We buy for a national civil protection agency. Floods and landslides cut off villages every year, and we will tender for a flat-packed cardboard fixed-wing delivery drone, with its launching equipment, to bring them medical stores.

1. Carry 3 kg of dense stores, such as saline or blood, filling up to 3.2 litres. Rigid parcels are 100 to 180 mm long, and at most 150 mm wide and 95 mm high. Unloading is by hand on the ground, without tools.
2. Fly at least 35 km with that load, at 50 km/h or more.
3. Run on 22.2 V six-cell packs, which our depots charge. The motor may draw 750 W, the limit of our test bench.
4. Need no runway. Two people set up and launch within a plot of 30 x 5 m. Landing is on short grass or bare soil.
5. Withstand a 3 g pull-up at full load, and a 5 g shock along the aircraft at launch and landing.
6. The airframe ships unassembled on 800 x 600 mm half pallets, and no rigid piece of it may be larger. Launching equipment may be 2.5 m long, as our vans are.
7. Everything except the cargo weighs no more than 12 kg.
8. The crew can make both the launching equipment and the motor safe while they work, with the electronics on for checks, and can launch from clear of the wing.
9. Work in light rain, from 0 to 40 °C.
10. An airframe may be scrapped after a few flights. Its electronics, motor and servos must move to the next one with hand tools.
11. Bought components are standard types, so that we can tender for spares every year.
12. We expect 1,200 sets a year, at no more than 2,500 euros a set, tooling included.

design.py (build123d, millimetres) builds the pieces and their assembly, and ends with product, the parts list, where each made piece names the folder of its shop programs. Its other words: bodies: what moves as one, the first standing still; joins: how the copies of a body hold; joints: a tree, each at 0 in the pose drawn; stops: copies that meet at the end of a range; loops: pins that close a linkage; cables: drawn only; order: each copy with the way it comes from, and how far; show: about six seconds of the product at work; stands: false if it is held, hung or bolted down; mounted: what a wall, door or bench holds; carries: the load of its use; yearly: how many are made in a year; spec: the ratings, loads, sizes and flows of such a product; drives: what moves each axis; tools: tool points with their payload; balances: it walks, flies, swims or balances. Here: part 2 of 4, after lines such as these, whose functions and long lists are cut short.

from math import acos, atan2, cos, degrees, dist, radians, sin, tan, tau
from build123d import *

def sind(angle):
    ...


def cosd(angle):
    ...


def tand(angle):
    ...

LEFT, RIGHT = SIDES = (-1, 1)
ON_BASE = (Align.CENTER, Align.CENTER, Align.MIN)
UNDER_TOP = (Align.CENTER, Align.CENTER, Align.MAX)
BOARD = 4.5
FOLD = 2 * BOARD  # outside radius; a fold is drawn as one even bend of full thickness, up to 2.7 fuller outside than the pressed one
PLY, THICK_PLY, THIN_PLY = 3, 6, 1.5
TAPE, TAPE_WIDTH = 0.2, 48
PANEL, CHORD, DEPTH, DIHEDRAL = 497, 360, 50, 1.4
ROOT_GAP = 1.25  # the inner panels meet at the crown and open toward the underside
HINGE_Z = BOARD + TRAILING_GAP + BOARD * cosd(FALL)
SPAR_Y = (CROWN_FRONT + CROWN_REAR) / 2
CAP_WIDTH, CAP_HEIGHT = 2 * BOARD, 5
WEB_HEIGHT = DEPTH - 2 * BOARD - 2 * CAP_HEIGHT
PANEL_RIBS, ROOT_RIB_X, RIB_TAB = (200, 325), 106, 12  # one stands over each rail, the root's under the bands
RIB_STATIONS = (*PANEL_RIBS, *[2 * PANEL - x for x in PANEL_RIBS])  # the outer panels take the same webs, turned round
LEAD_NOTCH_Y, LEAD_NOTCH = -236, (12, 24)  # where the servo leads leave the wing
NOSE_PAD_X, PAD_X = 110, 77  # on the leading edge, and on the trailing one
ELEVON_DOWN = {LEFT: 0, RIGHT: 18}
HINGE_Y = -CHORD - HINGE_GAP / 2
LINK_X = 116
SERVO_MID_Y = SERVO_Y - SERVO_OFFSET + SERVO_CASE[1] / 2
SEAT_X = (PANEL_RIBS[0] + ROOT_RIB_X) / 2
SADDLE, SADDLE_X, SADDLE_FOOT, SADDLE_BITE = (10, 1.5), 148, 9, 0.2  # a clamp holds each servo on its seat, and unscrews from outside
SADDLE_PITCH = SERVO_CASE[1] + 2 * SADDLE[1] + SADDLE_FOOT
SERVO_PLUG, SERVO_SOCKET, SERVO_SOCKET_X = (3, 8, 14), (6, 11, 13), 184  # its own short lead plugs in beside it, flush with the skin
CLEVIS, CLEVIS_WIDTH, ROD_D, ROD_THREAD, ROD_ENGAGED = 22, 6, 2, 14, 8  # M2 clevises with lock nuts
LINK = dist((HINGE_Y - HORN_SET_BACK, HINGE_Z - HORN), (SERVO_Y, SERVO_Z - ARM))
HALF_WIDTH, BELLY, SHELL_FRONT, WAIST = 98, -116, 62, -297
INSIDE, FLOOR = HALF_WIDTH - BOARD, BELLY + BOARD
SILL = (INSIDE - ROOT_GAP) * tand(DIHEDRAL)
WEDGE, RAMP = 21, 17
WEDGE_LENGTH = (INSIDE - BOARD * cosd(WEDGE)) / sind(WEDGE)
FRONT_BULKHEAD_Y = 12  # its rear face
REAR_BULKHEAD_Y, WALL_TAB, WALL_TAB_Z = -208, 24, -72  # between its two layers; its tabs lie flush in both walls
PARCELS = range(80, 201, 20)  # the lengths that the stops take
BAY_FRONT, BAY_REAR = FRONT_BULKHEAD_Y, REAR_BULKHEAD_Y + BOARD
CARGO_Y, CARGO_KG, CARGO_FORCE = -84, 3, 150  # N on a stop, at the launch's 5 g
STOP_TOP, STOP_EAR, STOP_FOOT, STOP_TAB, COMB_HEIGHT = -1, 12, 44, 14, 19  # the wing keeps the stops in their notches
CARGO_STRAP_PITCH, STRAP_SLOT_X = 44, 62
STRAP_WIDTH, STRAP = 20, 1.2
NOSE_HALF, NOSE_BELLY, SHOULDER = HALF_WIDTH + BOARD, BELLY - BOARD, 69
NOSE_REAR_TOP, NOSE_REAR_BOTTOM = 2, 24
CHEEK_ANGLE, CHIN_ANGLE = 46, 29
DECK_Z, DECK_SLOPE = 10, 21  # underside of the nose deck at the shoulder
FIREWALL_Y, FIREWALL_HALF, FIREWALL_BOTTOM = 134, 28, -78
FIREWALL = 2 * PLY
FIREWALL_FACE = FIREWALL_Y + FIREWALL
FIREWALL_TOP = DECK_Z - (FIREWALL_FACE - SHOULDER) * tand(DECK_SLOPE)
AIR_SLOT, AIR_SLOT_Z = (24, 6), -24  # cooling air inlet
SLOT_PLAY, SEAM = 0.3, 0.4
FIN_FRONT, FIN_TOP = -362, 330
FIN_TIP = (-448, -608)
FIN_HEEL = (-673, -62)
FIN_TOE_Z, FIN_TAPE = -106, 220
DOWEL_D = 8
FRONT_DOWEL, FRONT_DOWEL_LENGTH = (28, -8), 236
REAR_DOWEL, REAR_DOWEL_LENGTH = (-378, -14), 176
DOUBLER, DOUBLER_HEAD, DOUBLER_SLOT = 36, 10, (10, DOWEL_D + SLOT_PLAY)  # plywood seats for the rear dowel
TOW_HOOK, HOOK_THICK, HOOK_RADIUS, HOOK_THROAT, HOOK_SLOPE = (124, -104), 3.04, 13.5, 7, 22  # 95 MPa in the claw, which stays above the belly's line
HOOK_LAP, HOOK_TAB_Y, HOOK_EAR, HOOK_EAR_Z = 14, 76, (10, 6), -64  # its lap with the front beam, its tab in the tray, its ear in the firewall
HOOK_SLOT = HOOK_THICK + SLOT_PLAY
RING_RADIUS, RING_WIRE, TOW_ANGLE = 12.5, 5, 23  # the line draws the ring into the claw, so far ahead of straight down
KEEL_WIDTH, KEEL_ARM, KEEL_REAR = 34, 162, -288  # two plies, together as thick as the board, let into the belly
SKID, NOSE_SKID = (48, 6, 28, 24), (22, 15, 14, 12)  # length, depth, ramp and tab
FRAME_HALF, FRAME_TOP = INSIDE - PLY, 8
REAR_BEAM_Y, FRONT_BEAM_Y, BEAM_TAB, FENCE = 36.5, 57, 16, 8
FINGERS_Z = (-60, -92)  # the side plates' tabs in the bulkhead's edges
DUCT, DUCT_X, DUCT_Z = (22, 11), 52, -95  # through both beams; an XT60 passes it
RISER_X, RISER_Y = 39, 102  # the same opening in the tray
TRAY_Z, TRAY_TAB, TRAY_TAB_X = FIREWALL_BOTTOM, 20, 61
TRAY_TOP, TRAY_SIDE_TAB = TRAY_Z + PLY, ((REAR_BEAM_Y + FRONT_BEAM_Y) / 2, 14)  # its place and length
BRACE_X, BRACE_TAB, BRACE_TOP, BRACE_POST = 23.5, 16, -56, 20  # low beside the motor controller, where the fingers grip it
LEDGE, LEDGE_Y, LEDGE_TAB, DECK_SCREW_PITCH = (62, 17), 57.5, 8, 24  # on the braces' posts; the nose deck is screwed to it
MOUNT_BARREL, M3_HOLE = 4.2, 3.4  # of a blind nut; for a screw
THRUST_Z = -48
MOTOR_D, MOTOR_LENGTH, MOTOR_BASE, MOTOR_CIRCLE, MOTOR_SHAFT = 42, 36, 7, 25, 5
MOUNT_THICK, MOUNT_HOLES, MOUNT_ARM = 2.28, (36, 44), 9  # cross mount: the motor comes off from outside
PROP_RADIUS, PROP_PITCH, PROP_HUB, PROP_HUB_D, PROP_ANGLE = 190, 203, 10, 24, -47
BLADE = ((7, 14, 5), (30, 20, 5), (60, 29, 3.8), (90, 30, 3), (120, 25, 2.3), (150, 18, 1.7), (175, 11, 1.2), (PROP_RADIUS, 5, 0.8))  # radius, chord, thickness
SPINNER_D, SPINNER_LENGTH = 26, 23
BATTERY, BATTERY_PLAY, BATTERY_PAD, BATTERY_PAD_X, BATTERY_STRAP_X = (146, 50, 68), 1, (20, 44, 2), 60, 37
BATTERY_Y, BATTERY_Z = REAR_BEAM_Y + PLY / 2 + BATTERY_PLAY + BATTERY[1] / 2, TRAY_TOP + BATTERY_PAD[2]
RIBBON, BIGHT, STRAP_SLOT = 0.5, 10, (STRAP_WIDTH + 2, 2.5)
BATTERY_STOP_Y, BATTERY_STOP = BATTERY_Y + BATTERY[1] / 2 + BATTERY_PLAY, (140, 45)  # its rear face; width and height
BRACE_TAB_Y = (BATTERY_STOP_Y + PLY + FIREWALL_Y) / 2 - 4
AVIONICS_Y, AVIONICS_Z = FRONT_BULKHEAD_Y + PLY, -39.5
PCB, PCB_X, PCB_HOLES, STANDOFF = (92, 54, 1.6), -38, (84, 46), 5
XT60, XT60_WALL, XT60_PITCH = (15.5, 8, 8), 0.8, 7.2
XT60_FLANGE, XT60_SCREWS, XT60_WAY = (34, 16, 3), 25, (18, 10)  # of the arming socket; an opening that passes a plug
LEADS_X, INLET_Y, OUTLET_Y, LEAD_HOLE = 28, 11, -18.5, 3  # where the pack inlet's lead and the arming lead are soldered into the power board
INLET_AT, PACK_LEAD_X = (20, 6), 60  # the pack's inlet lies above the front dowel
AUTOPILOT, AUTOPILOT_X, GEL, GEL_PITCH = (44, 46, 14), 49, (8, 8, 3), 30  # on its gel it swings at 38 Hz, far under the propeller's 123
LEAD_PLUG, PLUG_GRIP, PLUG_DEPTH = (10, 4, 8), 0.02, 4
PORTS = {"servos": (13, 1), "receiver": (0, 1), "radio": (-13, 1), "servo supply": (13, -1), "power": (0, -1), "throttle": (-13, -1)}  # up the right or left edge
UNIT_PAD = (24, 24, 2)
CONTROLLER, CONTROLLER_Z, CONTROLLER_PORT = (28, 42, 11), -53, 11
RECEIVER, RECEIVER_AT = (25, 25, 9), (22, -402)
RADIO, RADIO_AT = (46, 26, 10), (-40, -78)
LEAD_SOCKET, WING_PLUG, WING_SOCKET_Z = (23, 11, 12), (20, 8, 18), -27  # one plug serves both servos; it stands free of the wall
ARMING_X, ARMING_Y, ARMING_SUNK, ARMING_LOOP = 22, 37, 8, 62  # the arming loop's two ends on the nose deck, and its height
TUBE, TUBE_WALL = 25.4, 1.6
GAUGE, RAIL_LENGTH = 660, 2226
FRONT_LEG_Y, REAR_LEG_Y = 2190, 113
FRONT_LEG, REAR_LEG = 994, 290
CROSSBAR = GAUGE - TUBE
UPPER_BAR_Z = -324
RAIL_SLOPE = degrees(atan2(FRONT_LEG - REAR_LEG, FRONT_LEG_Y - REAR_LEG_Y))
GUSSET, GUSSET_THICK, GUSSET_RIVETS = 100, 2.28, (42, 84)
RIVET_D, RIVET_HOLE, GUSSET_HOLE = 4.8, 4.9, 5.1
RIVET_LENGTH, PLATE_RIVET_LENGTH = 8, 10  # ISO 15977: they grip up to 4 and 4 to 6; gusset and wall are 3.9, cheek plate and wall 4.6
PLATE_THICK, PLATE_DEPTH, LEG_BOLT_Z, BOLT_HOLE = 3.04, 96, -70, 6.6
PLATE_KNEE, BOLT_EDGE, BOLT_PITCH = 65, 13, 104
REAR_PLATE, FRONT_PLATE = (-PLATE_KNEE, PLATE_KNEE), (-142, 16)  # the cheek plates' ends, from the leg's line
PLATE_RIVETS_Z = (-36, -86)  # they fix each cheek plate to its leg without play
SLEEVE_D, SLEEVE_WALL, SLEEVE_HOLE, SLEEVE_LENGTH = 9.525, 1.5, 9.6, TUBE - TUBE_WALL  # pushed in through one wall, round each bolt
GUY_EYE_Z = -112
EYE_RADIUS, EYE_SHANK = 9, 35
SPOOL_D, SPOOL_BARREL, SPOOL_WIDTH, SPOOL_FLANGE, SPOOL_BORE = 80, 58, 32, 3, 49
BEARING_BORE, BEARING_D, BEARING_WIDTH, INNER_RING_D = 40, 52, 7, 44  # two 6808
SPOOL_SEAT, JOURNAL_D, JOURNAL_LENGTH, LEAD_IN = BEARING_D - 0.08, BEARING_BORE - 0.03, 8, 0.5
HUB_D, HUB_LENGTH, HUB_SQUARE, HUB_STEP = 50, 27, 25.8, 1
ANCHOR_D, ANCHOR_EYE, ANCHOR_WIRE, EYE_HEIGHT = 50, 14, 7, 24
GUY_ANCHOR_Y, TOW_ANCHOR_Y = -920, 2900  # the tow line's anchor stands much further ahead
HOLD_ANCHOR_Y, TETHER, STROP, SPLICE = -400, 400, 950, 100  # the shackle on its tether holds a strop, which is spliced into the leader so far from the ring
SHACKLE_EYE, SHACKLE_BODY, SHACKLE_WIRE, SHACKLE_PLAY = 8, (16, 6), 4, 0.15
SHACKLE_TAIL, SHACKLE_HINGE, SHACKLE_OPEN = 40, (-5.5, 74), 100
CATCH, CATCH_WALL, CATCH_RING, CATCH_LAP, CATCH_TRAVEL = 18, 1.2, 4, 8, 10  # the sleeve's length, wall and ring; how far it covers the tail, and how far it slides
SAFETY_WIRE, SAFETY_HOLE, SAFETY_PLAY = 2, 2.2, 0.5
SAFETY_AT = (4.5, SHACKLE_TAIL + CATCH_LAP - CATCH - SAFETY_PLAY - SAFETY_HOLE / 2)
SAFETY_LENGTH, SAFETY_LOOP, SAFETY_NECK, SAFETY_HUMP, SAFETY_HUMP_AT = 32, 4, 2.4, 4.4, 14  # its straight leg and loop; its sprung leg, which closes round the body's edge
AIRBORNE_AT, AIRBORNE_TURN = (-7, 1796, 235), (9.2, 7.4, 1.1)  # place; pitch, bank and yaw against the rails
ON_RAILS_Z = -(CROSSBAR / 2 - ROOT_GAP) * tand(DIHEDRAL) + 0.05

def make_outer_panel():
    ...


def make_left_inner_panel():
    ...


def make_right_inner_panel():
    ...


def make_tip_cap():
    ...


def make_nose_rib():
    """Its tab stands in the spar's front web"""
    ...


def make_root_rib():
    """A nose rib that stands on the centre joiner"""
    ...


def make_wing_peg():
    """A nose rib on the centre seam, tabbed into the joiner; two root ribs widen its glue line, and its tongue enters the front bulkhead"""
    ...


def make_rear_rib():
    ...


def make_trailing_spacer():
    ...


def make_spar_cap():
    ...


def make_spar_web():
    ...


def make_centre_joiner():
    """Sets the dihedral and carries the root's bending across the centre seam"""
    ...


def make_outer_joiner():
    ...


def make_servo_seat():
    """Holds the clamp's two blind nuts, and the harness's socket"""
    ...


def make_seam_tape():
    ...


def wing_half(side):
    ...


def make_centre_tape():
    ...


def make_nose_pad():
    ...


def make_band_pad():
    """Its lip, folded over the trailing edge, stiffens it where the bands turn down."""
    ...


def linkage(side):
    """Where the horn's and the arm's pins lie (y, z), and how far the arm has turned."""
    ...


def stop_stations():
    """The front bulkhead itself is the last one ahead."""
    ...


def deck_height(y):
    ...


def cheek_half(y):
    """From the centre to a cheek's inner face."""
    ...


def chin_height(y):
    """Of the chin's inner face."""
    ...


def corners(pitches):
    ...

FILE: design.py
def make_floor_doubler():
    length = BAY_FRONT - BAY_REAR - 2
    with BuildPart() as doubler:
        with BuildSketch():
            with Locations((0, (BAY_FRONT + BAY_REAR) / 2 - CARGO_Y)):
                Rectangle(2 * (HALF_WIDTH - FOLD), length)
            with GridLocations(2 * STRAP_SLOT_X, CARGO_STRAP_PITCH, 2, 2):
                Rectangle(6, STRAP_WIDTH + 2, mode=Mode.SUBTRACT)
            with GridLocations(0, length + PARCELS[0] - PLY, 1, 2):  # leaves the keel's slots open
                Rectangle(STOP_TAB + 2, length, mode=Mode.SUBTRACT)
        extrude(amount=BOARD)
    return doubler.part


def make_comb():
    """Glued along the top of each wall; its notches take the cargo stops' ears"""
    with BuildPart() as comb:
        with BuildSketch(Plane.YZ):
            with Locations((BAY_REAR, STOP_TOP)):
                Rectangle(BAY_FRONT - BAY_REAR, COMB_HEIGHT, align=(Align.MIN, Align.MAX))
            with Locations(*[(y, STOP_TOP) for y in stop_stations()]):
                Rectangle(PLY + SLOT_PLAY, STOP_EAR + SLOT_PLAY, align=(Align.CENTER, Align.MAX), mode=Mode.SUBTRACT)
        extrude(amount=THICK_PLY / 2, both=True)
    return comb.part


def make_cargo_stop():
    """Drops into both combs and the keel; the cooling air passes beside its foot"""
    ear, body, floor = INSIDE - SLOT_PLAY, INSIDE - THICK_PLY - SLOT_PLAY, FLOOR + BOARD
    tip = FLOOR - PLY + SLOT_PLAY
    with BuildPart() as stop:
        with BuildSketch(Plane.XZ):
            Polygon((0, tip), (STOP_TAB / 2 - 1, tip), (STOP_TAB / 2, tip + 1), (STOP_TAB / 2, floor), (STOP_FOOT / 2, floor), (body, STOP_TOP - COMB_HEIGHT),
                    (body, STOP_TOP - STOP_EAR), (ear, STOP_TOP - STOP_EAR), (ear, STOP_TOP), (0, STOP_TOP), align=None)
            mirror(about=Plane.YZ)
        extrude(amount=PLY / 2, both=True)
    return stop.part


def make_cargo_strap():
    """A loop of hook-and-loop webbing, pressed into the doubler's underside; it is drawn shut over the empty floor, without its spare length"""
    width, height, radius = 2 * STRAP_SLOT_X - 2, BOARD - STRAP, 1.5
    with BuildPart() as webbing:
        with BuildSketch(Plane.XZ):
            RectangleRounded(width + 2 * STRAP, height + 2 * STRAP, radius + STRAP)
            with Locations((0, height / 2 + STRAP)):
                Rectangle(width / 2, 2 * STRAP)
            RectangleRounded(width, height, radius, mode=Mode.SUBTRACT)
        extrude(amount=STRAP_WIDTH / 2, both=True)
    return webbing.part


def make_fin():
    with BuildPart() as fin:
        with BuildSketch(Plane.YZ):
            Polygon((FIN_FRONT, FIN_TOE_Z), (FIN_FRONT, SILL + BOARD), (FIN_TIP[0], FIN_TOP), (FIN_TIP[1], FIN_TOP), FIN_HEEL, align=None)
            with Locations(REAR_DOWEL):
                Circle(DOWEL_D / 2, mode=Mode.SUBTRACT)
        extrude(amount=BOARD / 2, both=True)
    return fin.part


def make_tail_deck():
    """One of the two triangles that close the wedge beside the fin."""
    apex = WAIST - WEDGE_LENGTH * cosd(WEDGE)
    with BuildPart() as deck:
        with BuildSketch():
            Polygon((BOARD, FIN_FRONT), *[(HALF_WIDTH - (WAIST - y) * tand(WEDGE), y) for y in (FIN_FRONT, apex + 2)], (BOARD, apex + 2), align=None)
        extrude(amount=BOARD / 2, both=True)
    return deck.part


def make_belly_tape():
    """Takes the wear of belly landings"""
    with BuildPart() as tape:
        with BuildSketch(Plane.XY.offset(BELLY)):
            with Locations((0, KEEL_REAR + SKID[0])):
                Rectangle(TAPE_WIDTH, NOSE_REAR_BOTTOM - KEEL_REAR - SKID[0] - 4, align=(Align.CENTER, Align.MIN))
        extrude(amount=-TAPE)
    return tape.part


def make_fin_tape():
    """Binds the two layers along the lower part of the fin's leading edge."""
    with BuildPart() as tape:
        with BuildSketch():
            with Locations((0, TAPE)):
                Rectangle(2 * (BOARD + TAPE), TAPE_WIDTH / 2 - BOARD + TAPE, align=(Align.CENTER, Align.MAX))
            Rectangle(2 * BOARD, TAPE_WIDTH, align=(Align.CENTER, Align.MAX), mode=Mode.SUBTRACT)
        extrude(amount=FIN_TAPE)
    return tape.part


def dowel(length):
    with BuildPart() as rod:
        Cylinder(DOWEL_D / 2, length, rotation=(0, 90, 0))
    return rod.part


def make_front_dowel():
    return dowel(FRONT_DOWEL_LENGTH)


def make_rear_dowel():
    return dowel(REAR_DOWEL_LENGTH)


def make_dowel_doubler():
    """Its slot takes the rear dowel, which passes the wedge at a slant"""
    with BuildPart() as doubler:
        with BuildSketch(Plane.YZ):
            with Locations((0, DOUBLER_HEAD - DOUBLER / 2)):
                RectangleRounded(DOUBLER, DOUBLER, 3)
            SlotOverall(*DOUBLER_SLOT, mode=Mode.SUBTRACT)
        extrude(amount=PLY / 2, both=True)
    return doubler.part


def blind_nut(bore, barrel, length, flange_d, flange):
    """The prongs that bite into the plywood are left off"""
    with BuildPart() as nut:
        Cylinder(flange_d / 2, flange, align=ON_BASE)
        Cylinder(barrel / 2, length, align=UNDER_TOP)
        Hole(bore / 2)
    return nut.part


def make_mount_blind_nut():
    return blind_nut(3, MOUNT_BARREL, 4.5, 9.5, 0.8)


def make_panel_blind_nut():
    return blind_nut(3, MOUNT_BARREL, 2.8, 9.5, 0.8)


def make_hook():
    """A web that stands between keel and tray, from the front bulkhead to the firewall; only its claw comes through the chin."""
    (y, z), rear, ear = TOW_HOOK, REAR_BEAM_Y + PLY / 2, HOOK_EAR_Z + HOOK_EAR[1] / 2
    neck, front = y - HOOK_RADIUS, y + HOOK_RADIUS
    heel = neck - (chin_height(neck) + SEAM - FLOOR) / tand(CHIN_ANGLE)
    with BuildPart() as hook:
        with BuildSketch(Plane.YZ) as outline:
            Polygon((rear, TRAY_Z), (rear, FLOOR), (heel, FLOOR), (neck, chin_height(neck) + SEAM), (neck, z), (front, z), (front, TRAY_Z), align=None)
            with Locations(TOW_HOOK):
                Circle(HOOK_RADIUS)
                SlotCenterPoint((-HOOK_RADIUS * cosd(HOOK_SLOPE), -HOOK_RADIUS * sind(HOOK_SLOPE)), (0, 0), HOOK_THROAT, mode=Mode.SUBTRACT)
            corners_at_neck = outline.vertices().filter_by_position(Axis.X, neck - 1, y - HOOK_THROAT).sort_by(Axis.Y)
            fillet([corners_at_neck[0], corners_at_neck[-1]], 1.5)  # the claw's tip, and the neck's root
            with Locations((FRONT_BULKHEAD_Y, DUCT_Z)):  # tail
                Rectangle(rear - FRONT_BULKHEAD_Y, BEAM_TAB, align=(Align.MIN, Align.CENTER))
            with Locations((HOOK_TAB_Y, TRAY_Z + PLY / 2)):
                Rectangle(BEAM_TAB, PLY)
            with Locations((FIREWALL_Y, ear)):
                Rectangle(HOOK_EAR[0], ear - TRAY_Z, align=(Align.MAX, Align.MAX))
                Rectangle(FIREWALL, HOOK_EAR[1], align=(Align.MIN, Align.MAX))
            with Locations((FRONT_BEAM_Y, FLOOR)):
                Rectangle(PLY + SLOT_PLAY, 2 * HOOK_LAP, mode=Mode.SUBTRACT)
        extrude(amount=HOOK_THICK / 2, both=True)
    return hook.part


def make_tow_ring():
    with BuildPart() as ring:
        Torus(RING_RADIUS, RING_WIRE / 2, rotation=(90, 0, 0))
    return ring.part


# ---------------------------------------------------------------- nose frame, motor mount and electrics

def motor_screws():
    return [(MOTOR_CIRCLE / 2 * cosd(angle), MOTOR_CIRCLE / 2 * sind(angle)) for angle in (45, 135, 225, 315)]


def make_firewall():
    """One of its two glued layers."""
    with BuildPart() as firewall:
        with BuildSketch(Plane.XZ):
            with Locations((0, (FIREWALL_TOP + FIREWALL_BOTTOM) / 2)):
                RectangleRounded(2 * FIREWALL_HALF, FIREWALL_TOP - FIREWALL_BOTTOM, 1)
            with Locations((0, AIR_SLOT_Z)):  # cooling air, and the motor's leads
                SlotOverall(*AIR_SLOT, mode=Mode.SUBTRACT)
            with Locations((0, THRUST_Z)):
                Circle(5, mode=Mode.SUBTRACT)
                with Locations(*motor_screws()):  # room for their heads
                    Circle(3.25, mode=Mode.SUBTRACT)
                with Locations(*corners(MOUNT_HOLES)):
                    Circle((MOUNT_BARREL + SLOT_PLAY) / 2, mode=Mode.SUBTRACT)
            with Locations((0, TRAY_Z + PLY / 2)):
                Rectangle(TRAY_TAB + SLOT_PLAY, PLY + SLOT_PLAY, mode=Mode.SUBTRACT)
            with Locations((0, HOOK_EAR_Z)):
                Rectangle(HOOK_SLOT, HOOK_EAR[1] + SLOT_PLAY, mode=Mode.SUBTRACT)
            with Locations(*[(side * BRACE_X, THRUST_Z) for side in SIDES]):
                Rectangle(PLY + SLOT_PLAY, BRACE_TAB + SLOT_PLAY, mode=Mode.SUBTRACT)
        extrude(amount=-PLY)
    return firewall.part


def make_cross_mount():
    with BuildPart() as mount:
        with BuildSketch():
            Circle(MOTOR_CIRCLE / 2 + 5)
            for x, y in corners(MOUNT_HOLES)[:2]:
                SlotCenterToCenter(2 * dist((0, 0), (x, y)), MOUNT_ARM, rotation=degrees(atan2(y, x)))
            Circle(5, mode=Mode.SUBTRACT)
            with Locations(*motor_screws(), *corners(MOUNT_HOLES)):
                Circle(M3_HOLE / 2, mode=Mode.SUBTRACT)
        extrude(amount=MOUNT_THICK)
    return mount.part


def make_side_plate():
    """Glued on each wall of the nose; it takes the bulkhead's edge, the beams' ends, the tray and the front dowel"""
    rear, foot = FRONT_BULKHEAD_Y + PLY, BELLY + FOLD
    with BuildPart() as plate:
        with BuildSketch(Plane.YZ):
            with Locations(((rear + SHELL_FRONT) / 2, (foot + FRAME_TOP) / 2)):
                RectangleRounded(SHELL_FRONT - rear, FRAME_TOP - foot, 2)
            with Locations(*[(rear - PLY / 2, z) for z in FINGERS_Z]):
                Rectangle(PLY, BEAM_TAB)
            with Locations((REAR_BEAM_Y, DUCT_Z), (FRONT_BEAM_Y, DUCT_Z)):
                Rectangle(PLY + SLOT_PLAY, BEAM_TAB + SLOT_PLAY, mode=Mode.SUBTRACT)
            with Locations((TRAY_SIDE_TAB[0], TRAY_Z + PLY / 2)):
                Rectangle(TRAY_SIDE_TAB[1] + SLOT_PLAY, PLY + SLOT_PLAY, mode=Mode.SUBTRACT)
            with Locations(FRONT_DOWEL):
                Circle((DOWEL_D + SLOT_PLAY) / 2, mode=Mode.SUBTRACT)
            with Locations(((rear + SHELL_FRONT) / 2, (TRAY_TOP + FRONT_DOWEL[1]) / 2)):
                Circle(14, mode=Mode.SUBTRACT)
        extrude(amount=PLY / 2, both=True)
    return plate.part


def beam(top, slots):
    """Spans the nose between the side plates; slots: the place and size of each."""
    with BuildPart() as span:
        with BuildSketch(Plane.XZ) as outline:
            with Locations((0, FLOOR)):
                Rectangle(2 * FRAME_HALF, top - FLOOR, align=(Align.CENTER, Align.MIN))
            fillet(outline.vertices().group_by(Axis.Y)[0], PLY)
            with Locations((0, DUCT_Z)):
                Rectangle(2 * INSIDE, BEAM_TAB)
                with GridLocations(2 * DUCT_X, 0, 2, 1):
                    SlotOverall(*DUCT, mode=Mode.SUBTRACT)
            for place, size in slots:
                with Locations(place):
                    Rectangle(*size, mode=Mode.SUBTRACT)
        extrude(amount=PLY / 2, both=True)
    return span.part


def make_rear_beam():
    """Takes the hook's tail and the tray's tabs, and rises behind the battery as its fence, through which the straps pass"""
    return beam(TRAY_TOP + FENCE, [((0, DUCT_Z), (HOOK_SLOT, BEAM_TAB + SLOT_PLAY)),
                                   *[((side * TRAY_TAB_X, TRAY_Z + PLY / 2), (TRAY_TAB + SLOT_PLAY, PLY + SLOT_PLAY)) for side in SIDES],
                                   *[((side * BATTERY_STRAP_X, TRAY_TOP + STRAP_SLOT[1] / 2), STRAP_SLOT) for side in SIDES]])


def make_front_beam():
    """The hook crosses it in a lap joint, and the tray lies on both"""
    return beam(TRAY_Z, [((0, TRAY_Z), (HOOK_SLOT, 2 * (TRAY_Z - FLOOR - HOOK_LAP)))])


def make_battery_stop():
    """Holds the battery in a landing, and carries the motor controller on its front; the straps pass under it"""
    with BuildPart() as stop:
        with BuildSketch(Plane.XZ) as outline:
            Rectangle(*BATTERY_STOP, align=(Align.CENTER, Align.MIN))
            chamfer(outline.vertices().group_by(Axis.Y)[-1], BATTERY_STOP[1] / 2)
            with GridLocations(2 * TRAY_TAB_X, 0, 2, 1):
                Rectangle(TRAY_TAB / 2, PLY, align=(Align.CENTER, Align.MAX))
            with GridLocations(2 * BATTERY_STRAP_X, 0, 2, 1):
                Rectangle(*STRAP_SLOT, align=(Align.CENTER, Align.MIN), mode=Mode.SUBTRACT)
        extrude(amount=-PLY)
    return stop.part


def make_brace():
    """Ties the firewall to the tray, backs the battery stop, and rises as a post for the deck's ledge"""
    rear, front = BATTERY_STOP_Y + PLY, FIREWALL_Y - 2  # room for the blind nuts' flanges
    post = [(y, deck_height(y) - 2 * PLY / cosd(DECK_SLOPE)) for y in (front, front - BRACE_POST)]
    with BuildPart() as brace:
        with BuildSketch(Plane.YZ):
            Polygon((rear, TRAY_TOP), (front, TRAY_TOP), *post, (front - BRACE_POST, BRACE_TOP), (rear, BRACE_TOP), align=None)
            with Locations((front, THRUST_Z)):
                Rectangle(FIREWALL_Y - front, 2 * BRACE_TAB - 2, align=(Align.MIN, Align.CENTER))
                Rectangle(FIREWALL_FACE - front, BRACE_TAB, align=(Align.MIN, Align.CENTER))
            with Locations((BRACE_TAB_Y, TRAY_Z + PLY / 2)):
                Rectangle(BRACE_TAB, PLY)
            with Locations(Location((SHOULDER, DECK_Z), -DECK_SLOPE) * Pos(LEDGE_Y, -2 * PLY)):
                Rectangle(LEDGE_TAB, 2 * PLY)
        extrude(amount=PLY / 2, both=True)
    return brace.part


def make_tray():
    """Carries the battery, guards it from below, and takes the thrust and the hook's pull to the side plates and the cheeks"""
    rear = REAR_BEAM_Y + PLY / 2
    knee = SHOULDER + (cheek_half(SHOULDER) - FRAME_HALF) / tand(CHEEK_ANGLE)
    with BuildPart() as tray:
        with BuildSketch():
            Polygon((0, rear), (FRAME_HALF, rear), (FRAME_HALF, knee), (cheek_half(FIREWALL_Y), FIREWALL_Y), (TRAY_TAB / 2, FIREWALL_Y),
                    (TRAY_TAB / 2, FIREWALL_FACE), (0, FIREWALL_FACE), align=None)
            with Locations((TRAY_TAB_X, REAR_BEAM_Y)):
                Rectangle(TRAY_TAB, PLY)
            with Locations((FRAME_HALF + PLY / 2, TRAY_SIDE_TAB[0])):
                Rectangle(PLY, TRAY_SIDE_TAB[1])
            with Locations((BRACE_X, BRACE_TAB_Y)):
                Rectangle(PLY + SLOT_PLAY, BRACE_TAB + SLOT_PLAY, mode=Mode.SUBTRACT)
            with Locations((TRAY_TAB_X, BATTERY_STOP_Y + PLY / 2)):
                Rectangle(TRAY_TAB / 2 + SLOT_PLAY, PLY + SLOT_PLAY, mode=Mode.SUBTRACT)
            with Locations((0, HOOK_TAB_Y)):
                Rectangle(HOOK_SLOT, BEAM_TAB + SLOT_PLAY, mode=Mode.SUBTRACT)
            with Locations((0, FIREWALL_Y)):
                Rectangle(HOOK_SLOT, 2 * HOOK_EAR[0] + SLOT_PLAY, mode=Mode.SUBTRACT)
            with Locations((RISER_X, RISER_Y)):
                SlotOverall(*DUCT, mode=Mode.SUBTRACT)
            with Locations((BRACE_X / 2, BRACE_TAB_Y)):  # draws the cooling air down the motor controller's fins
                Circle(6, mode=Mode.SUBTRACT)
            mirror(about=Plane.YZ)
        extrude(amount=PLY)
    return tray.part


def make_motor_stator():
    """Base, bearing tube and twelve wound teeth; the shaft points to +z."""
    with BuildPart() as stator:
        with BuildSketch(Plane.XZ):
            Polygon((0, 0), (MOTOR_D / 2 - 3, 0), (MOTOR_D / 2, 4), (MOTOR_D / 2, MOTOR_BASE), (7, MOTOR_BASE), (7, MOTOR_LENGTH - 7), (0, MOTOR_LENGTH - 7), align=None)
        revolve(axis=Axis.Z)
        with BuildSketch(Plane.XY.offset(MOTOR_BASE + 2)):
            Circle(10)
            with PolarLocations(13, 12):
                Rectangle(8, 4.5)
        extrude(amount=MOTOR_LENGTH - MOTOR_BASE - 10)
        Hole(MOTOR_SHAFT / 2 + 0.02)
        with Locations(*motor_screws()):
            Cylinder(1.5, MOTOR_BASE, align=ON_BASE, mode=Mode.SUBTRACT)
    return stator.part


def make_motor_bell():
    """Magnet bell, shaft and threaded propeller nose."""
    rim, face = MOTOR_BASE + 0.5, MOTOR_LENGTH - 3
    with BuildPart() as bell:
        with BuildSketch(Plane.XZ):
            Polygon((0, -3), (4, -3), (4, -0.2), (MOTOR_SHAFT / 2, -0.2), (MOTOR_SHAFT / 2, MOTOR_LENGTH - 6.8), (MOTOR_D / 2 - 3.3, MOTOR_LENGTH - 6.8), (MOTOR_D / 2 - 3.3, rim),
                    (MOTOR_D / 2, rim), (MOTOR_D / 2, face - 3), (MOTOR_D / 2 - 4, face), (10, face), (10, MOTOR_LENGTH), (3, MOTOR_LENGTH),
                    (3, MOTOR_LENGTH + PROP_HUB + 11), (0, MOTOR_LENGTH + PROP_HUB + 11), align=None)
        revolve(axis=Axis.Z)
        with PolarLocations(14, 6):
            with Locations((0, 0, face)):
                Cylinder(3, 12, mode=Mode.SUBTRACT)
    return bell.part


def make_propeller():
    """Two twisted blades, turning clockwise as seen from behind."""
    with BuildPart() as blade:
        for radius, chord, thickness in BLADE:
            twist = min(degrees(atan2(PROP_PITCH, tau * radius)), 10 + radius / 2.4)
            with BuildSketch(Plane.YZ.offset(radius)):
                with BuildLine():
                    for bulge in (0.7, -0.3):
                        ThreePointArc(*[Vector(u, v).rotate(Axis.Z, twist) + (0, PROP_HUB / 2) for u, v in ((-chord / 2, 0), (0, bulge * thickness), (chord / 2, 0))])
                make_face()
        loft()
    with BuildPart() as propeller:
        Cylinder(PROP_HUB_D / 2, PROP_HUB, align=ON_BASE)
        with PolarLocations(0, 2):
            add(blade.part)
        Hole(3.05)
    return propeller.part


def make_spinner_nut():
    with BuildPart() as nut:
        with BuildSketch(Plane.XZ):
            with BuildLine():
                Polyline((0, SPINNER_LENGTH), (0, 14), (3, 14), (3, 0), (SPINNER_D / 2, 0), (SPINNER_D / 2, 3))
                RadiusArc((SPINNER_D / 2, 3), (2, SPINNER_LENGTH), -45)
                Line((2, SPINNER_LENGTH), (0, SPINNER_LENGTH))
            make_face()
        revolve(axis=Axis.Z)
        with Locations((0, 0, 17)):  # tommy bar hole
            Cylinder(1.25, SPINNER_D, rotation=(0, 90, 0), mode=Mode.SUBTRACT)
    return nut.part


def block(size, radius):
    """A cased unit that stands on z = 0."""
    with BuildPart() as unit:
        with BuildSketch():
            RectangleRounded(*size[:2], radius)
        extrude(amount=size[2])
    return unit.part


def make_battery():
    with BuildPart() as pack:
        Box(*BATTERY, align=ON_BASE)
        fillet(pack.edges().filter_by(Axis.X), 3)
    return pack.part


def make_battery_pad():
    return block(BATTERY_PAD, 2)


def make_battery_strap():
    """Runs on top of the tray, through the fence and under the battery stop, and closes over the pack; with the pack out it is threaded in full view."""
    (_, thick, tall), foot = BATTERY, TRAY_TOP - BATTERY_Z
    reach = thick / 2 + BATTERY_PLAY + PLY
    with BuildSketch(Plane.YZ) as held:
        Polygon((-reach, 0), (reach, 0), (reach, foot + BATTERY_STOP[1]), (thick / 2, tall), (-thick / 2, tall), (-reach, foot + FENCE), align=None)
    with BuildPart() as webbing:
        extrude(offset(held.sketch, amount=STRAP, mode=Mode.PRIVATE), amount=STRAP_WIDTH / 2, both=True)
        with Locations((0, 0, tall + STRAP)):
            Box(STRAP_WIDTH, thick / 2, STRAP, align=ON_BASE)
        extrude(held.sketch, amount=STRAP_WIDTH / 2, both=True, mode=Mode.SUBTRACT)
    return webbing.part


def make_pull_ribbon():
    """Stuck round the pack's middle, with a bight on top for a finger."""
    with BuildPart() as ribbon:
        with BuildSketch(Plane.YZ):
            for out, mode in ((RIBBON, Mode.ADD), (0, Mode.SUBTRACT)):
                with Locations((0, BATTERY[2] / 2)):
                    RectangleRounded(BATTERY[1] + 2 * out, BATTERY[2] + 2 * out, 3 + out, mode=mode)
                with Locations((0, BATTERY[2])):
                    Ellipse(1.5 * BIGHT + out, BIGHT + out, mode=mode)
        extrude(amount=STRAP_WIDTH / 2, both=True)
    return ribbon.part


def make_unit_pad():
    return block(UNIT_PAD, 2)

def throttle_port():
    """In the motor controller's side; z points out of it."""
    return Location(Plane((-CONTROLLER[0] / 2, CONTROLLER_PORT, CONTROLLER[2] / 2), x_dir=(0, 1, 0), z_dir=(-1, 0, 0)))


def make_motor_controller():
    with BuildPart() as controller:
        add(block(CONTROLLER, 3))
        with Locations((0, 3, CONTROLLER[2])):  # cooling fins
            with GridLocations(4, 0, 6, 1):
                Box(2, 26, 2.5, align=UNDER_TOP, mode=Mode.SUBTRACT)
        with Locations(throttle_port()):
            Box(LEAD_PLUG[0] - PLUG_GRIP, LEAD_PLUG[1] - PLUG_GRIP, PLUG_DEPTH, align=UNDER_TOP, mode=Mode.SUBTRACT)
    return controller.part


def ports():
    """On the autopilot's edges; z points out of each."""
    return {name: Location((x, edge * AUTOPILOT[1] / 2, AUTOPILOT[2] / 2), (-edge * 90, 0, 0)) for name, (x, edge) in PORTS.items()}


def make_autopilot():
    with BuildPart() as autopilot:
        add(block(AUTOPILOT, 3))
        with Locations(*ports().values()):
            Box(LEAD_PLUG[0] - PLUG_GRIP, LEAD_PLUG[1] - PLUG_GRIP, PLUG_DEPTH, align=UNDER_TOP, mode=Mode.SUBTRACT)
    return autopilot.part


def make_damping_pad():
    return block(GEL, 1)


def make_lead_plug():
    return block(LEAD_PLUG, 0.5)


def make_wing_plug():
    return block(WING_PLUG, 0.5)


def make_servo_plug():
    return block(SERVO_PLUG, 0.5)


def socket(size, plug):
    """Its mouth is on top, and its leads leave at the side."""
    with BuildPart() as housing:
        Box(*size, align=ON_BASE)
        with Locations((0, 0, size[2])):
            Box(plug[0] - PLUG_GRIP, plug[1] - PLUG_GRIP, PLUG_DEPTH, align=UNDER_TOP, mode=Mode.SUBTRACT)
    return housing.part


def make_lead_socket():
    return socket(LEAD_SOCKET, WING_PLUG)


def make_servo_socket():
    return socket(SERVO_SOCKET, SERVO_PLUG)


def make_receiver():
    return block(RECEIVER, 2)


def make_radio():
    with BuildPart() as radio:
        Box(*RADIO, align=ON_BASE)
        with Locations((RADIO[0] / 2, 0, RADIO[2] / 2)):  # stub aerial
            Cylinder(3, 60, rotation=(0, 90, 0), align=ON_BASE)
    return radio.part


def make_power_board():
    with BuildPart() as board:
        with BuildSketch():
            RectangleRounded(*PCB[:2], 3)
            with Locations(*corners(PCB_HOLES)):
                Circle(1.6, mode=Mode.SUBTRACT)
            with Locations((LEADS_X, INLET_Y), (LEADS_X, OUTLET_Y)):
                with GridLocations(XT60_PITCH, 0, 2, 1):
                    Circle(LEAD_HOLE / 2, mode=Mode.SUBTRACT)
        extrude(amount=PCB[2])
    return board.part


def xt60_outline(inset=0):
    """Keyed by two chamfered corners. Each live side has the shrouded female contacts; the contacts are left off"""
    with BuildSketch() as outline:
        Rectangle(XT60[0] - 2 * inset, XT60[1] - 2 * inset)
        chamfer(outline.vertices().group_by(Axis.X)[0], 2.5 - inset / 2)
    return outline.sketch


def make_xt60_inlet():
    with BuildPart() as inlet:
        extrude(xt60_outline(), amount=2 * XT60[2])
        extrude(Pos(0, 0, 2 * XT60[2]) * xt60_outline(XT60_WALL), amount=-XT60[2] + 0.5, mode=Mode.SUBTRACT)
    return inlet.part


def make_xt60_socket():
    """An inlet with a flange, which is screwed under the socket plate."""
    body = make_xt60_inlet()
    with BuildPart() as flanged:
        with BuildSketch(Plane.XY.offset(ARMING_SUNK - PLY)):
            RectangleRounded(*XT60_FLANGE[:2], 4)
            with GridLocations(XT60_SCREWS, 0, 2, 1):
                Circle(1.5, mode=Mode.SUBTRACT)
        extrude(amount=-XT60_FLANGE[2])
        add(body)
    return flanged.part


def make_xt60_plug():
    with BuildPart() as plug:
        extrude(xt60_outline(), amount=XT60[2])
        extrude(xt60_outline(XT60_WALL - PLUG_GRIP / 2), amount=-XT60[2] + 1)
    return plug.part


def make_standoff():
    return washer(3.2, 6, STANDOFF)


# ---------------------------------------------------------------- launcher

def tube(plane, length):
    with BuildPart() as bar:
        with BuildSketch(plane):
            Rectangle(TUBE, TUBE)
            Rectangle(TUBE - 2 * TUBE_WALL, TUBE - 2 * TUBE_WALL, mode=Mode.SUBTRACT)
        extrude(amount=length)
    return bar.part


def drilled(bar, holes):
    """holes: mouth, direction, diameter, depth."""
    with BuildPart() as piece:
        add(bar)
        for mouth, direction, diameter, depth in holes:
            with Locations(Plane(mouth, z_dir=direction)):
                Cylinder(diameter / 2, depth, align=ON_BASE, mode=Mode.SUBTRACT)
    return piece.part


def plate_bolts(ends):
    """(y, z) from the leg's line on the rail's top: two through the rail, one through the leg."""
    return [(ends[0] + BOLT_EDGE, -TUBE / 2), (ends[0] + BOLT_EDGE + BOLT_PITCH, -TUBE / 2), (0, LEG_BOLT_Z)]


def cross_holes(*places):
    """Each takes a bolt, and in its right wall the bolt's sleeve."""
    return [((TUBE / 2, y, z), (-1, 0, 0), d, depth) for d, depth in ((BOLT_HOLE, TUBE), (SLEEVE_HOLE, 3 * TUBE_WALL)) for y, z in places]


def rivet_hole(x, z):
    return (x, -TUBE / 2, z), (0, 1, 0), RIVET_HOLE, 3 * TUBE_WALL


RAIL_HOLES = cross_holes(*[(leg + y, z) for leg, ends in ((REAR_LEG_Y, REAR_PLATE), (FRONT_LEG_Y, FRONT_PLATE)) for y, z in plate_bolts(ends)[:2]])
PLATE_RIVET_HOLES = [((face * TUBE / 2, 0, z), (-face, 0, 0), RIVET_HOLE, 3 * TUBE_WALL) for face in SIDES for z in PLATE_RIVETS_Z]
FRONT_LEG_HOLES = [*cross_holes((0, LEG_BOLT_Z), (0, UPPER_BAR_Z)), *PLATE_RIVET_HOLES,
                   *[rivet_hole(0, z) for step in GUSSET_RIVETS for z in (UPPER_BAR_Z + TUBE / 2 - step, -TUBE - FRONT_LEG + step)]]
REAR_LEG_HOLES = [*cross_holes((0, LEG_BOLT_Z), (0, GUY_EYE_Z)), *PLATE_RIVET_HOLES, *[rivet_hole(0, -TUBE - REAR_LEG + step) for step in GUSSET_RIVETS]]
CROSSBAR_HOLES = [rivet_hole(side * (CROSSBAR / 2 + TUBE - step), 0) for side in SIDES for step in GUSSET_RIVETS]


def make_rail():
    return drilled(tube(Plane((0, 0, -TUBE / 2), x_dir=(1, 0, 0), z_dir=(0, 1, 0)), RAIL_LENGTH), RAIL_HOLES)


def make_front_leg():
    return drilled(tube(Plane.XY.offset(-TUBE - FRONT_LEG), FRONT_LEG), FRONT_LEG_HOLES)


def make_rear_leg():
    return drilled(tube(Plane.XY.offset(-TUBE - REAR_LEG), REAR_LEG), REAR_LEG_HOLES)


def make_crossbar():
    return drilled(tube(Plane.YZ.offset(-CROSSBAR / 2), CROSSBAR), CROSSBAR_HOLES)


def make_rail_plug():
    """Ribbed plug in the rail's upper end, over which the wing leaves"""
    bore = TUBE - 2 * TUBE_WALL
    with BuildPart() as plug:
        Box(TUBE, TUBE, 2.5, align=ON_BASE)
        chamfer(plug.edges().group_by(Axis.Z)[-1], 1.5)
        Box(bore - 3, bore - 3, 7.5, align=UNDER_TOP)
        with Locations((0, 0, -3), (0, 0, -6)):
            Box(bore + 0.08, bore + 0.08, 1)
        Box(bore - 6, bore - 6, 7.5, align=UNDER_TOP, mode=Mode.SUBTRACT)
    return plug.part


def make_crush_sleeve():
    return washer(SLEEVE_D - 2 * SLEEVE_WALL, SLEEVE_D, SLEEVE_LENGTH)


def gusset_rivets():
    return [place for step in GUSSET_RIVETS for place in ((step, TUBE / 2), (TUBE / 2, step))]


def make_gusset():
    with BuildPart() as gusset:
        with BuildSketch() as outline:
            Polygon((0, 0), (GUSSET, 0), (GUSSET, TUBE), (TUBE, GUSSET), (0, GUSSET), align=None)
            fillet(outline.vertices(), 2)
            with Locations(*gusset_rivets()):
                Circle(GUSSET_HOLE / 2, mode=Mode.SUBTRACT)
        extrude(amount=GUSSET_THICK)
    return gusset.part


def cheek_plate(ends):
    """Riveted to its leg, so that two make a fork for the rail; it stays under the rail's top, on which the wing slides."""
    rear, front = ends
    with BuildPart() as plate:
        with BuildSketch(Plane.YZ) as outline:
            Polygon((rear, -0.5), (rear, -TUBE), *[(-PLATE_KNEE, -TUBE)] * (rear < -PLATE_KNEE), (-TUBE / 2, -PLATE_DEPTH), (TUBE / 2, -PLATE_DEPTH), (front, -TUBE), (front, -0.5), align=None)
            fillet(outline.vertices(), 3)
            with Locations(*plate_bolts(ends)):
                Circle(BOLT_HOLE / 2, mode=Mode.SUBTRACT)
            with Locations(*[(0, z) for z in PLATE_RIVETS_Z]):
                Circle(RIVET_HOLE / 2, mode=Mode.SUBTRACT)
        extrude(amount=PLATE_THICK / 2, both=True)
    return plate.part


def make_rear_cheek_plate():
    return cheek_plate(REAR_PLATE)


def make_front_cheek_plate():
    return cheek_plate(FRONT_PLATE)


def make_spool():
    """With a bearing's seat in each face."""
    half = SPOOL_WIDTH / 2
    with BuildPart() as spool:
        with BuildSketch(Plane.XZ):
            Polygon((SPOOL_BORE / 2, 0), (SPOOL_BARREL / 2, 0), (SPOOL_BARREL / 2, half - SPOOL_FLANGE), (SPOOL_D / 2, half - SPOOL_FLANGE), (SPOOL_D / 2, half),
                    (SPOOL_SEAT / 2 + LEAD_IN, half), (SPOOL_SEAT / 2, half - LEAD_IN), (SPOOL_SEAT / 2, half - BEARING_WIDTH), (SPOOL_BORE / 2, half - BEARING_WIDTH), align=None)
            mirror(about=Plane.XZ)
        revolve(axis=Axis.Z)
    return spool.part


def inner_ring(play=0):
    with BuildPart() as ring:
        Cylinder(INNER_RING_D / 2 + play, BEARING_WIDTH, align=ON_BASE)
        with Locations((0, 0, BEARING_WIDTH / 2)):
            Cylinder(INNER_RING_D / 2 + 2 + play, BEARING_WIDTH / 2 + 2 * play)
        Hole(BEARING_BORE / 2 - play)
    return ring.part


def make_bearing_inner_ring():
    return inner_ring()


def make_bearing_outer_ring():
    race = inner_ring(0.03)
    with BuildPart() as ring:
        add(washer(INNER_RING_D, BEARING_D, BEARING_WIDTH))
        add(race, mode=Mode.SUBTRACT)
    return ring.part


def make_spool_hub():
    """A collar on the square crossbar, with the journal of one bearing and a step for its inner ring."""
    with BuildPart() as hub:
        with Locations((0, 0, -HUB_STEP)):
            Cylinder(HUB_D / 2, HUB_LENGTH - HUB_STEP, align=UNDER_TOP)
        chamfer(hub.edges().filter_by(GeomType.CIRCLE).sort_by(Axis.Z)[0], 1)
        Cylinder(INNER_RING_D / 2 - LEAD_IN, HUB_STEP, align=UNDER_TOP)
        Cylinder(JOURNAL_D / 2, JOURNAL_LENGTH, align=ON_BASE)
        chamfer(hub.edges().filter_by(GeomType.CIRCLE).sort_by(Axis.Z)[-1], LEAD_IN)
        Box(HUB_SQUARE, HUB_SQUARE, 4 * HUB_LENGTH, mode=Mode.SUBTRACT)
        with Locations((0, 0, -HUB_LENGTH / 2)):  # M5 set screw
            Cylinder(2.5, HUB_D, rotation=(0, 90, 0), align=ON_BASE, mode=Mode.SUBTRACT)
    return hub.part


def make_ground_anchor():
    """Eye and collar of a screw-in anchor; its buried shank is left off"""
    with BuildPart() as anchor:
        Cylinder(ANCHOR_D / 2, 3, align=ON_BASE)
        Cylinder(ANCHOR_WIRE * 0.8, EYE_HEIGHT - ANCHOR_EYE, align=ON_BASE)
        with Locations((0, 0, EYE_HEIGHT)):
            Torus(ANCHOR_EYE, ANCHOR_WIRE / 2, rotation=(90, 0, 0))
    return anchor.part


def make_release_shackle():
    """Body of the panic snap, from its eye along y to the fork that holds the bail; the spring that keeps the sleeve forward is left off"""
    (width, thick), (hinge_x, hinge_y) = SHACKLE_BODY, SHACKLE_HINGE
    half, front, arm = width / 2, SHACKLE_TAIL + CATCH_LAP, width + 2 * hinge_x
    rear, bed = front - CATCH - CATCH_TRAVEL, half - SHACKLE_WIRE - SHACKLE_PLAY
    with BuildPart() as shackle:
        with BuildSketch():
            Polygon((-2, SHACKLE_EYE - 1), (2, SHACKLE_EYE - 1), (half, rear - 3), (half, SHACKLE_TAIL - 1), (bed, SHACKLE_TAIL - 1), (bed, front + 2),
                    (arm - half, front + 2), (arm - half, hinge_y), (-half, hinge_y), (-half, rear - 3), align=None)
            with Locations(SHACKLE_HINGE):
                Circle(arm / 2)
            with Locations((-2, (rear + front) / 2)):  # the spring's room
                SlotOverall(front - rear - 4, 6, rotation=90, mode=Mode.SUBTRACT)
            with Locations(SAFETY_AT):
                Circle(SAFETY_HOLE / 2, mode=Mode.SUBTRACT)
        extrude(amount=thick / 2, both=True)
        Torus(SHACKLE_EYE, 2)
        with Locations((-half, rear - 1), (half, rear - 1), (-half, front + 1)):  # the sleeve's stops
            Box(2 * CATCH_WALL, 2, thick)
        with Locations(SHACKLE_HINGE):
            Box(width, 2 * SHACKLE_WIRE, thick / 2 + 2 * SHACKLE_PLAY, mode=Mode.SUBTRACT)
            Cylinder(1.25, thick)
    return shackle.part


def make_shackle_bail():
    """From its hinge pin; shut, it crosses the strop's eye, and its tail lies back along the body."""
    side, tail = (SHACKLE_BODY[0] - SHACKLE_WIRE) / 2 - SHACKLE_HINGE[0], SHACKLE_TAIL - SHACKLE_HINGE[1]
    with BuildPart() as bail:
        with BuildSketch():
            with BuildLine():
                FilletPolyline((0, 0), (side, 0), (side, tail + SHACKLE_WIRE / 2), radius=SHACKLE_WIRE + 1)
                offset(amount=SHACKLE_WIRE / 2)
            make_face()
            Circle(1.3, mode=Mode.SUBTRACT)
        extrude(amount=SHACKLE_BODY[1] / 4, both=True)
    return bail.part


def make_shackle_sleeve():
    """From its front end; the release line is tied in the ring at its side."""
    bore = [size + 2 * SHACKLE_PLAY for size in SHACKLE_BODY]
    with BuildPart() as sleeve:
        with BuildSketch(Plane.XZ):
            RectangleRounded(bore[0] + 2 * CATCH_WALL, bore[1] + 2 * CATCH_WALL, CATCH_WALL)
            Rectangle(*bore, mode=Mode.SUBTRACT)
        extrude(amount=CATCH)
        with Locations((bore[0] / 2 + CATCH_WALL + CATCH_RING + 0.5, -CATCH / 2)):
            Torus(CATCH_RING, 1)
    return sleeve.part


def make_safety_pin():
    """An R-clip, from the tip of its straight leg"""
    sprung = [(SAFETY_NECK, 8), (SAFETY_HUMP, 4), (SAFETY_HUMP, -4), (SAFETY_NECK, -8)]
    with BuildPart() as clip:
        with BuildLine() as path:
            Line((0, 0), (0, SAFETY_LENGTH))
            ThreePointArc((0, SAFETY_LENGTH), (SAFETY_LOOP, SAFETY_LENGTH + SAFETY_LOOP), (2 * SAFETY_LOOP, SAFETY_LENGTH))
            FilletPolyline((2 * SAFETY_LOOP, SAFETY_LENGTH), (2 * SAFETY_LOOP, SAFETY_LENGTH - 2), *[(x, SAFETY_HUMP_AT + y) for x, y in sprung],
                           (SAFETY_HUMP + 1, 0), radius=SAFETY_WIRE)
        with BuildSketch(Plane.XZ):
            Circle(SAFETY_WIRE / 2)
        sweep(path=path.line)
    return clip.part


# ---------------------------------------------------------------- standard parts

def screw(diameter, length, head_d, head, key):
    with BuildPart() as fastener:
        Cylinder(head_d / 2, head, align=ON_BASE)
        chamfer(fastener.edges().sort_by(Axis.Z)[-1], 0.25 if head >= diameter else head * 0.7)
        Cylinder(diameter / 2, length, align=UNDER_TOP)
        with BuildSketch(Plane.XY.offset(head)):
            RegularPolygon(key / 2, 6, major_radius=False)
        extrude(amount=-head * 0.55, mode=Mode.SUBTRACT)
    return fastener.part


def make_motor_screw():
    return screw(3, 8, 5.7, 1.65, 2)


def make_mount_screw():
    return screw(3, 10, 5.5, 3, 2.5)


def make_panel_screw():
    return screw(3, 8, 5.7, 1.65, 2)


def make_board_screw():
    return screw(3, 10, 5.7, 1.65, 2)


def make_horn_screw():
    return screw(2, 12, 3.8, 2, 1.5)


def hexagon(across_flats, height, bore=0):
    with BuildPart() as nut:
        with BuildSketch():
            RegularPolygon(across_flats / 2, 6, major_radius=False)
            if bore:
                Circle(bore / 2, mode=Mode.SUBTRACT)
        extrude(amount=height)
    return nut.part


def make_frame_bolt():
    with BuildPart() as bolt:
        add(hexagon(10, 4))
        Cylinder(3, 50, align=UNDER_TOP)
    return bolt.part


def make_frame_nut():
    with BuildPart() as nut:
        add(hexagon(10, 5.2))
        Cylinder(4.5, 7, align=ON_BASE)
        Hole(3)
    return nut.part


def make_clevis_nut():
    return hexagon(4, 1.6, ROD_D)


def washer(bore, outside, thickness):
    with BuildPart() as ring:
        Cylinder(outside / 2, thickness, align=ON_BASE)
        Hole(bore / 2)
    return ring.part


def make_clevis_pin():
    with BuildPart() as pin:
        Cylinder(ROD_D / 2, CLEVIS_WIDTH, align=ON_BASE)
    return pin.part


def make_set_screw():
    with BuildPart() as grub:
        Cylinder(2.5, 12, align=UNDER_TOP)
        with BuildSketch():
            RegularPolygon(1.25, 6, major_radius=False)
        extrude(amount=-4, mode=Mode.SUBTRACT)
    return grub.part


def blind_rivet(length):
    """Its tail's bulb inside the tube is left off"""
    with BuildPart() as rivet:
        Cylinder(RIVET_D, 1.4, align=ON_BASE)
        chamfer(rivet.edges().sort_by(Axis.Z)[-1], 1)
        Cylinder(RIVET_HOLE / 2, length, align=UNDER_TOP)
        Hole(1.3)
    return rivet.part


def make_rivet():
    return blind_rivet(RIVET_LENGTH)


def make_plate_rivet():
    return blind_rivet(PLATE_RIVET_LENGTH)


def make_eye_bolt():
    with BuildPart() as bolt:
        Cylinder(3, EYE_SHANK, align=UNDER_TOP)
        Cylinder(6, 3, align=ON_BASE)
        with Locations((0, 0, EYE_RADIUS + 3)):
            Torus(EYE_RADIUS, 2.2, rotation=(90, 0, 0))
    return bolt.part


# ---------------------------------------------------------------- where everything stands

FOOT = (REAR_LEG_Y - TUBE / 2 - GUSSET_THICK, -TUBE - REAR_LEG)
LAUNCHER = Location((0, 0, -FOOT[0] * sind(RAIL_SLOPE) - FOOT[1] * cosd(RAIL_SLOPE)), (RAIL_SLOPE, 0, 0))
LIFT_AXIS, LIFT = Vector(AIRBORNE_TURN).normalized(), Vector(AIRBORNE_TURN).length
AIRCRAFT = LAUNCHER * Location(AIRBORNE_AT, LIFT_AXIS, LIFT)
RISEN = Vector(AIRBORNE_AT[0], 0, AIRBORNE_AT[2] - ON_RAILS_Z)
RISEN -= Vector(0, RISEN.dot(LIFT_AXIS) / LIFT_AXIS.Y, 0)
ON_RAILS = Vector(AIRBORNE_AT) - RISEN
LIFT_PIVOT = ON_RAILS + RISEN / 2 + LIFT_AXIS.cross(RISEN) / (2 * tand(LIFT / 2))

WING = {side: AIRCRAFT * wing_half(side) for side in SIDES}
ELEVON = {side: WING[side] * Location((0, HINGE_Y, HINGE_Z), (ELEVON_DOWN[side], 0, 0)) for side in SIDES}
FACING_IN = {LEFT: Rot(0, 180, 0), RIGHT: Rot(0, 0, 0)}
DECK = AIRCRAFT * Location((0, SHOULDER, DECK_Z), (-DECK_SLOPE, 0, 0))
FIN_EDGE = AIRCRAFT * Location((0, FIN_FRONT, SILL + BOARD), (degrees(atan2(FIN_FRONT - FIN_TIP[0], FIN_TOP - SILL - BOARD)), 0, 0))
MOUNT = AIRCRAFT * Location((0, FIREWALL_FACE, THRUST_Z), (-90, 0, 0))
MOTOR = MOUNT * Pos(0, 0, MOUNT_THICK)
FACING_AHEAD = Location(Plane((0, 0, 0), x_dir=(-1, 0, 0), z_dir=(0, 1, 0)))
POWER = AIRCRAFT * Pos(PCB_X, AVIONICS_Y + STANDOFF, AVIONICS_Z) * FACING_AHEAD
PILOT = AIRCRAFT * Pos(AUTOPILOT_X, AVIONICS_Y + GEL[2], AVIONICS_Z) * FACING_AHEAD * Rot(0, 0, 90)
PACK = AIRCRAFT * Pos(0, BATTERY_Y, BATTERY_Z)
UNITS = {"controller": AIRCRAFT * Pos(0, BATTERY_STOP_Y + PLY + UNIT_PAD[2], CONTROLLER_Z) * FACING_AHEAD,
         "radio": AIRCRAFT * Location((RADIO_AT[0], REAR_BULKHEAD_Y - BOARD - UNIT_PAD[2], RADIO_AT[1]), (90, 0, 0)),
         "receiver": AIRCRAFT * Location((*RECEIVER_AT, SILL - UNIT_PAD[2]), (0, 180, 0)),
         "inlet": AIRCRAFT * Pos(INLET_AT[0], AVIONICS_Y + UNIT_PAD[2], INLET_AT[1]) * FACING_AHEAD}
INLET = UNITS["inlet"] * Location(Plane((XT60[2], 0, XT60[1] / 2), x_dir=(0, 1, 0), z_dir=(-1, 0, 0)))
PORT = {**{name: PILOT * place * Pos(0, 0, -PLUG_DEPTH) for name, place in ports().items()}, "controller": UNITS["controller"] * throttle_port() * Pos(0, 0, -PLUG_DEPTH)}
ARMING = DECK * Pos(ARMING_X, ARMING_Y, -ARMING_SUNK)
WING_SOCKET = AIRCRAFT * Location(Plane((INSIDE, LEAD_NOTCH_Y, WING_SOCKET_Z), x_dir=(0, 0, 1), z_dir=(-1, 0, 0)))
SADDLES = [WING[side] * Pos(side * SADDLE_X, SERVO_MID_Y, BOARD) for side in SIDES]
SADDLE_FEET = [saddle * Pos(0, ahead * SADDLE_PITCH / 2, 0) for saddle in SADDLES for ahead in (-1, 1)]
SERVO_SOCKETS = {side: WING[side] * Location((side * SERVO_SOCKET_X, SERVO_MID_Y, SERVO_SOCKET[2]), (0, 180, 0)) for side in SIDES}
PEG = AIRCRAFT * Pos(0, 0, (THICK_PLY / 2 - ROOT_GAP) * tand(DIHEDRAL))
SPOOL = LAUNCHER * Pos(0, FRONT_LEG_Y, UPPER_BAR_Z)
PANEL_MIDDLES = (PANEL / 2, 3 * PANEL / 2)
WEBS = [WING[side] * Location((side * x, SPAR_Y + ahead * BOARD / 2, DEPTH / 2), (0, 0, 90 - 90 * side * outward))
        for side in SIDES for x, outward in zip(PANEL_MIDDLES, (1, -1)) for ahead in (-1, 1)]
HOOK = AIRCRAFT * Pos(0, *TOW_HOOK)
TOW = HOOK * Rot(TOW_ANGLE, 0, 0)
RING = TOW * Pos(0, 0, (RING_WIRE - HOOK_THROAT) / 2 - RING_RADIUS + 0.15)
REAR_DOUBLER_X = HALF_WIDTH - (WAIST - REAR_DOWEL[0]) * tand(WEDGE) - (BOARD + PLY / 2) / cosd(WEDGE)
DOUBLERS = [AIRCRAFT * Location((side * REAR_DOUBLER_X, REAR_DOWEL[0], REAR_DOWEL[1] - SLOT_PLAY / 2), (0, 0, -side * WEDGE)) for side in SIDES]
BARS = ((REAR_LEG_Y, -TUBE / 2 - REAR_LEG, 1), (FRONT_LEG_Y, -TUBE / 2 - FRONT_LEG, 1), (FRONT_LEG_Y, UPPER_BAR_Z, -1))  # y, z, and which way the gussets reach
GUSSETS = [LAUNCHER * Location(Plane((side * (GAUGE + TUBE) / 2, y - TUBE / 2, z - reach * TUBE / 2), x_dir=(-side, 0, 0) if side * reach < 0 else (0, 0, reach), z_dir=(0, -1, 0)))
           for y, z, reach in BARS for side in SIDES]
CORNERS = [(side, LAUNCHER * Pos(side * GAUGE / 2, y, 0), ends) for y, ends in ((REAR_LEG_Y, REAR_PLATE), (FRONT_LEG_Y, FRONT_PLATE)) for side in SIDES]
BOLTS = [corner * Location((0, y, z), (0, -side * 90, 0)) for side, corner, ends in CORNERS for y, z in plate_bolts(ends)]
EYES = [corner * Location((0, 0, z), (0, side * 90, 0)) for pair, z in ((CORNERS[:2], GUY_EYE_Z), (CORNERS[2:], UPPER_BAR_Z)) for side, corner, _ in pair]
SLEEVES = [Location(place.position, (0, 90, 0)) * Pos(0, 0, TUBE_WALL - TUBE / 2) for place in BOLTS + EYES]
RIVETS = [place * Pos(u, v, GUSSET_THICK) for place in GUSSETS for u, v in gusset_rivets()]
CHEEK_RIVETS = [corner * Location((face * (TUBE / 2 + PLATE_THICK), 0, z), (0, face * 90, 0)) for _, corner, _ in CORNERS for face in SIDES for z in PLATE_RIVETS_Z]
HUBS = [SPOOL * Rot(0, -side * 90, 0) * Rot(0, 0, -90) * Pos(0, 0, -SPOOL_WIDTH / 2) for side in SIDES]
ANCHORS = [Pos(0, y, 0) for y in (GUY_ANCHOR_Y, TOW_ANCHOR_Y, HOLD_ANCHOR_Y)]
SHACKLE = ANCHORS[2] * Pos(ANCHOR_EYE, TETHER, SHACKLE_BODY[1] / 2 + SHACKLE_PLAY + CATCH_WALL)
BAIL = SHACKLE * Location((*SHACKLE_HINGE, 0), (0, 0, SHACKLE_OPEN))
SHACKLE_SLEEVE = SHACKLE * Pos(0, SHACKLE_TAIL + CATCH_LAP, 0)
SAFETY_PIN = ANCHORS[2] * Location((-50, TETHER + 70, SAFETY_WIRE / 2), (0, 0, 180))  # drawn out for the launch, it lies beside the shackle


def pushrod_frame(side):
    """From the horn's pin, with y toward the servo arm's pin."""
    horn, arm, _ = linkage(side)
    return WING[side] * Location((side * LINK_X, *horn), (degrees(atan2(arm[1] - horn[1], arm[0] - horn[0])), 0, 0))


CLEVISES = [pushrod_frame(side) * end for side in SIDES for end in (Pos(0, 0, 0), Pos(0, LINK, 0) * Rot(0, 0, 180))]


def copies(places, piece):
    return [place * piece for place in places]


def on_wing(stations, y, z=0):
    return [WING[side] * Pos(side * x, y, z) for side in SIDES for x in stations]


if __name__ == "__main__":
    assembly = Compound(children=[
        WING[LEFT] * make_left_inner_panel(),  # Left inner panel-1
        WING[RIGHT] * make_right_inner_panel(),  # Right inner panel-1
        *copies(on_wing(PANEL_MIDDLES[1:], 0), make_outer_panel()),  # Outer panel
        *copies(on_wing([2 * PANEL + BOARD / 2], 0), make_tip_cap()),  # Tip cap
        *copies([place * Pos(0, 0, up * (WEB_HEIGHT + CAP_HEIGHT) / 2) for place in on_wing(PANEL_MIDDLES, SPAR_Y, DEPTH / 2) for up in (-1, 1)], make_spar_cap()),  # Spar cap
        *copies(WEBS, make_spar_web()),  # Spar web
        AIRCRAFT * Pos(0, SPAR_Y + CAP_WIDTH / 2, 0) * make_centre_joiner(),  # Centre joiner-1
        *copies(on_wing([PANEL], SPAR_Y + CAP_WIDTH / 2, DEPTH / 2), make_outer_joiner()),  # Outer joiner
        *copies(on_wing(RIB_STATIONS, 0), make_nose_rib()),  # Nose rib
        *copies(on_wing([ROOT_RIB_X], 0) + [PEG * Pos(side * (THICK_PLY + BOARD) / 2, 0, 0) for side in SIDES], make_root_rib()),  # Root rib
        PEG * make_wing_peg(),  # Wing peg-1
        *copies(on_wing(RIB_STATIONS, 0) + on_wing([ROOT_RIB_X], 0), make_rear_rib()),  # Rear rib
        *copies(on_wing(PANEL_MIDDLES, 0), make_trailing_spacer()),  # Trailing spacer
        *copies([WING[side] * Pos(side * SEAT_X, SERVO_MID_Y, BOARD + PLY / 2) * FACING_IN[side] * Pos(0, 0, -PLY / 2) for side in SIDES], make_servo_seat()),  # Servo seat
        *copies(on_wing([PANEL], 0), make_seam_tape()),  # Seam tape
        AIRCRAFT * make_centre_tape(),  # Centre tape-1
        *copies(on_wing([NOSE_PAD_X], 0), make_nose_pad()),  # Nose pad
        *copies(on_wing([PAD_X], 0), make_band_pad()),  # Band pad
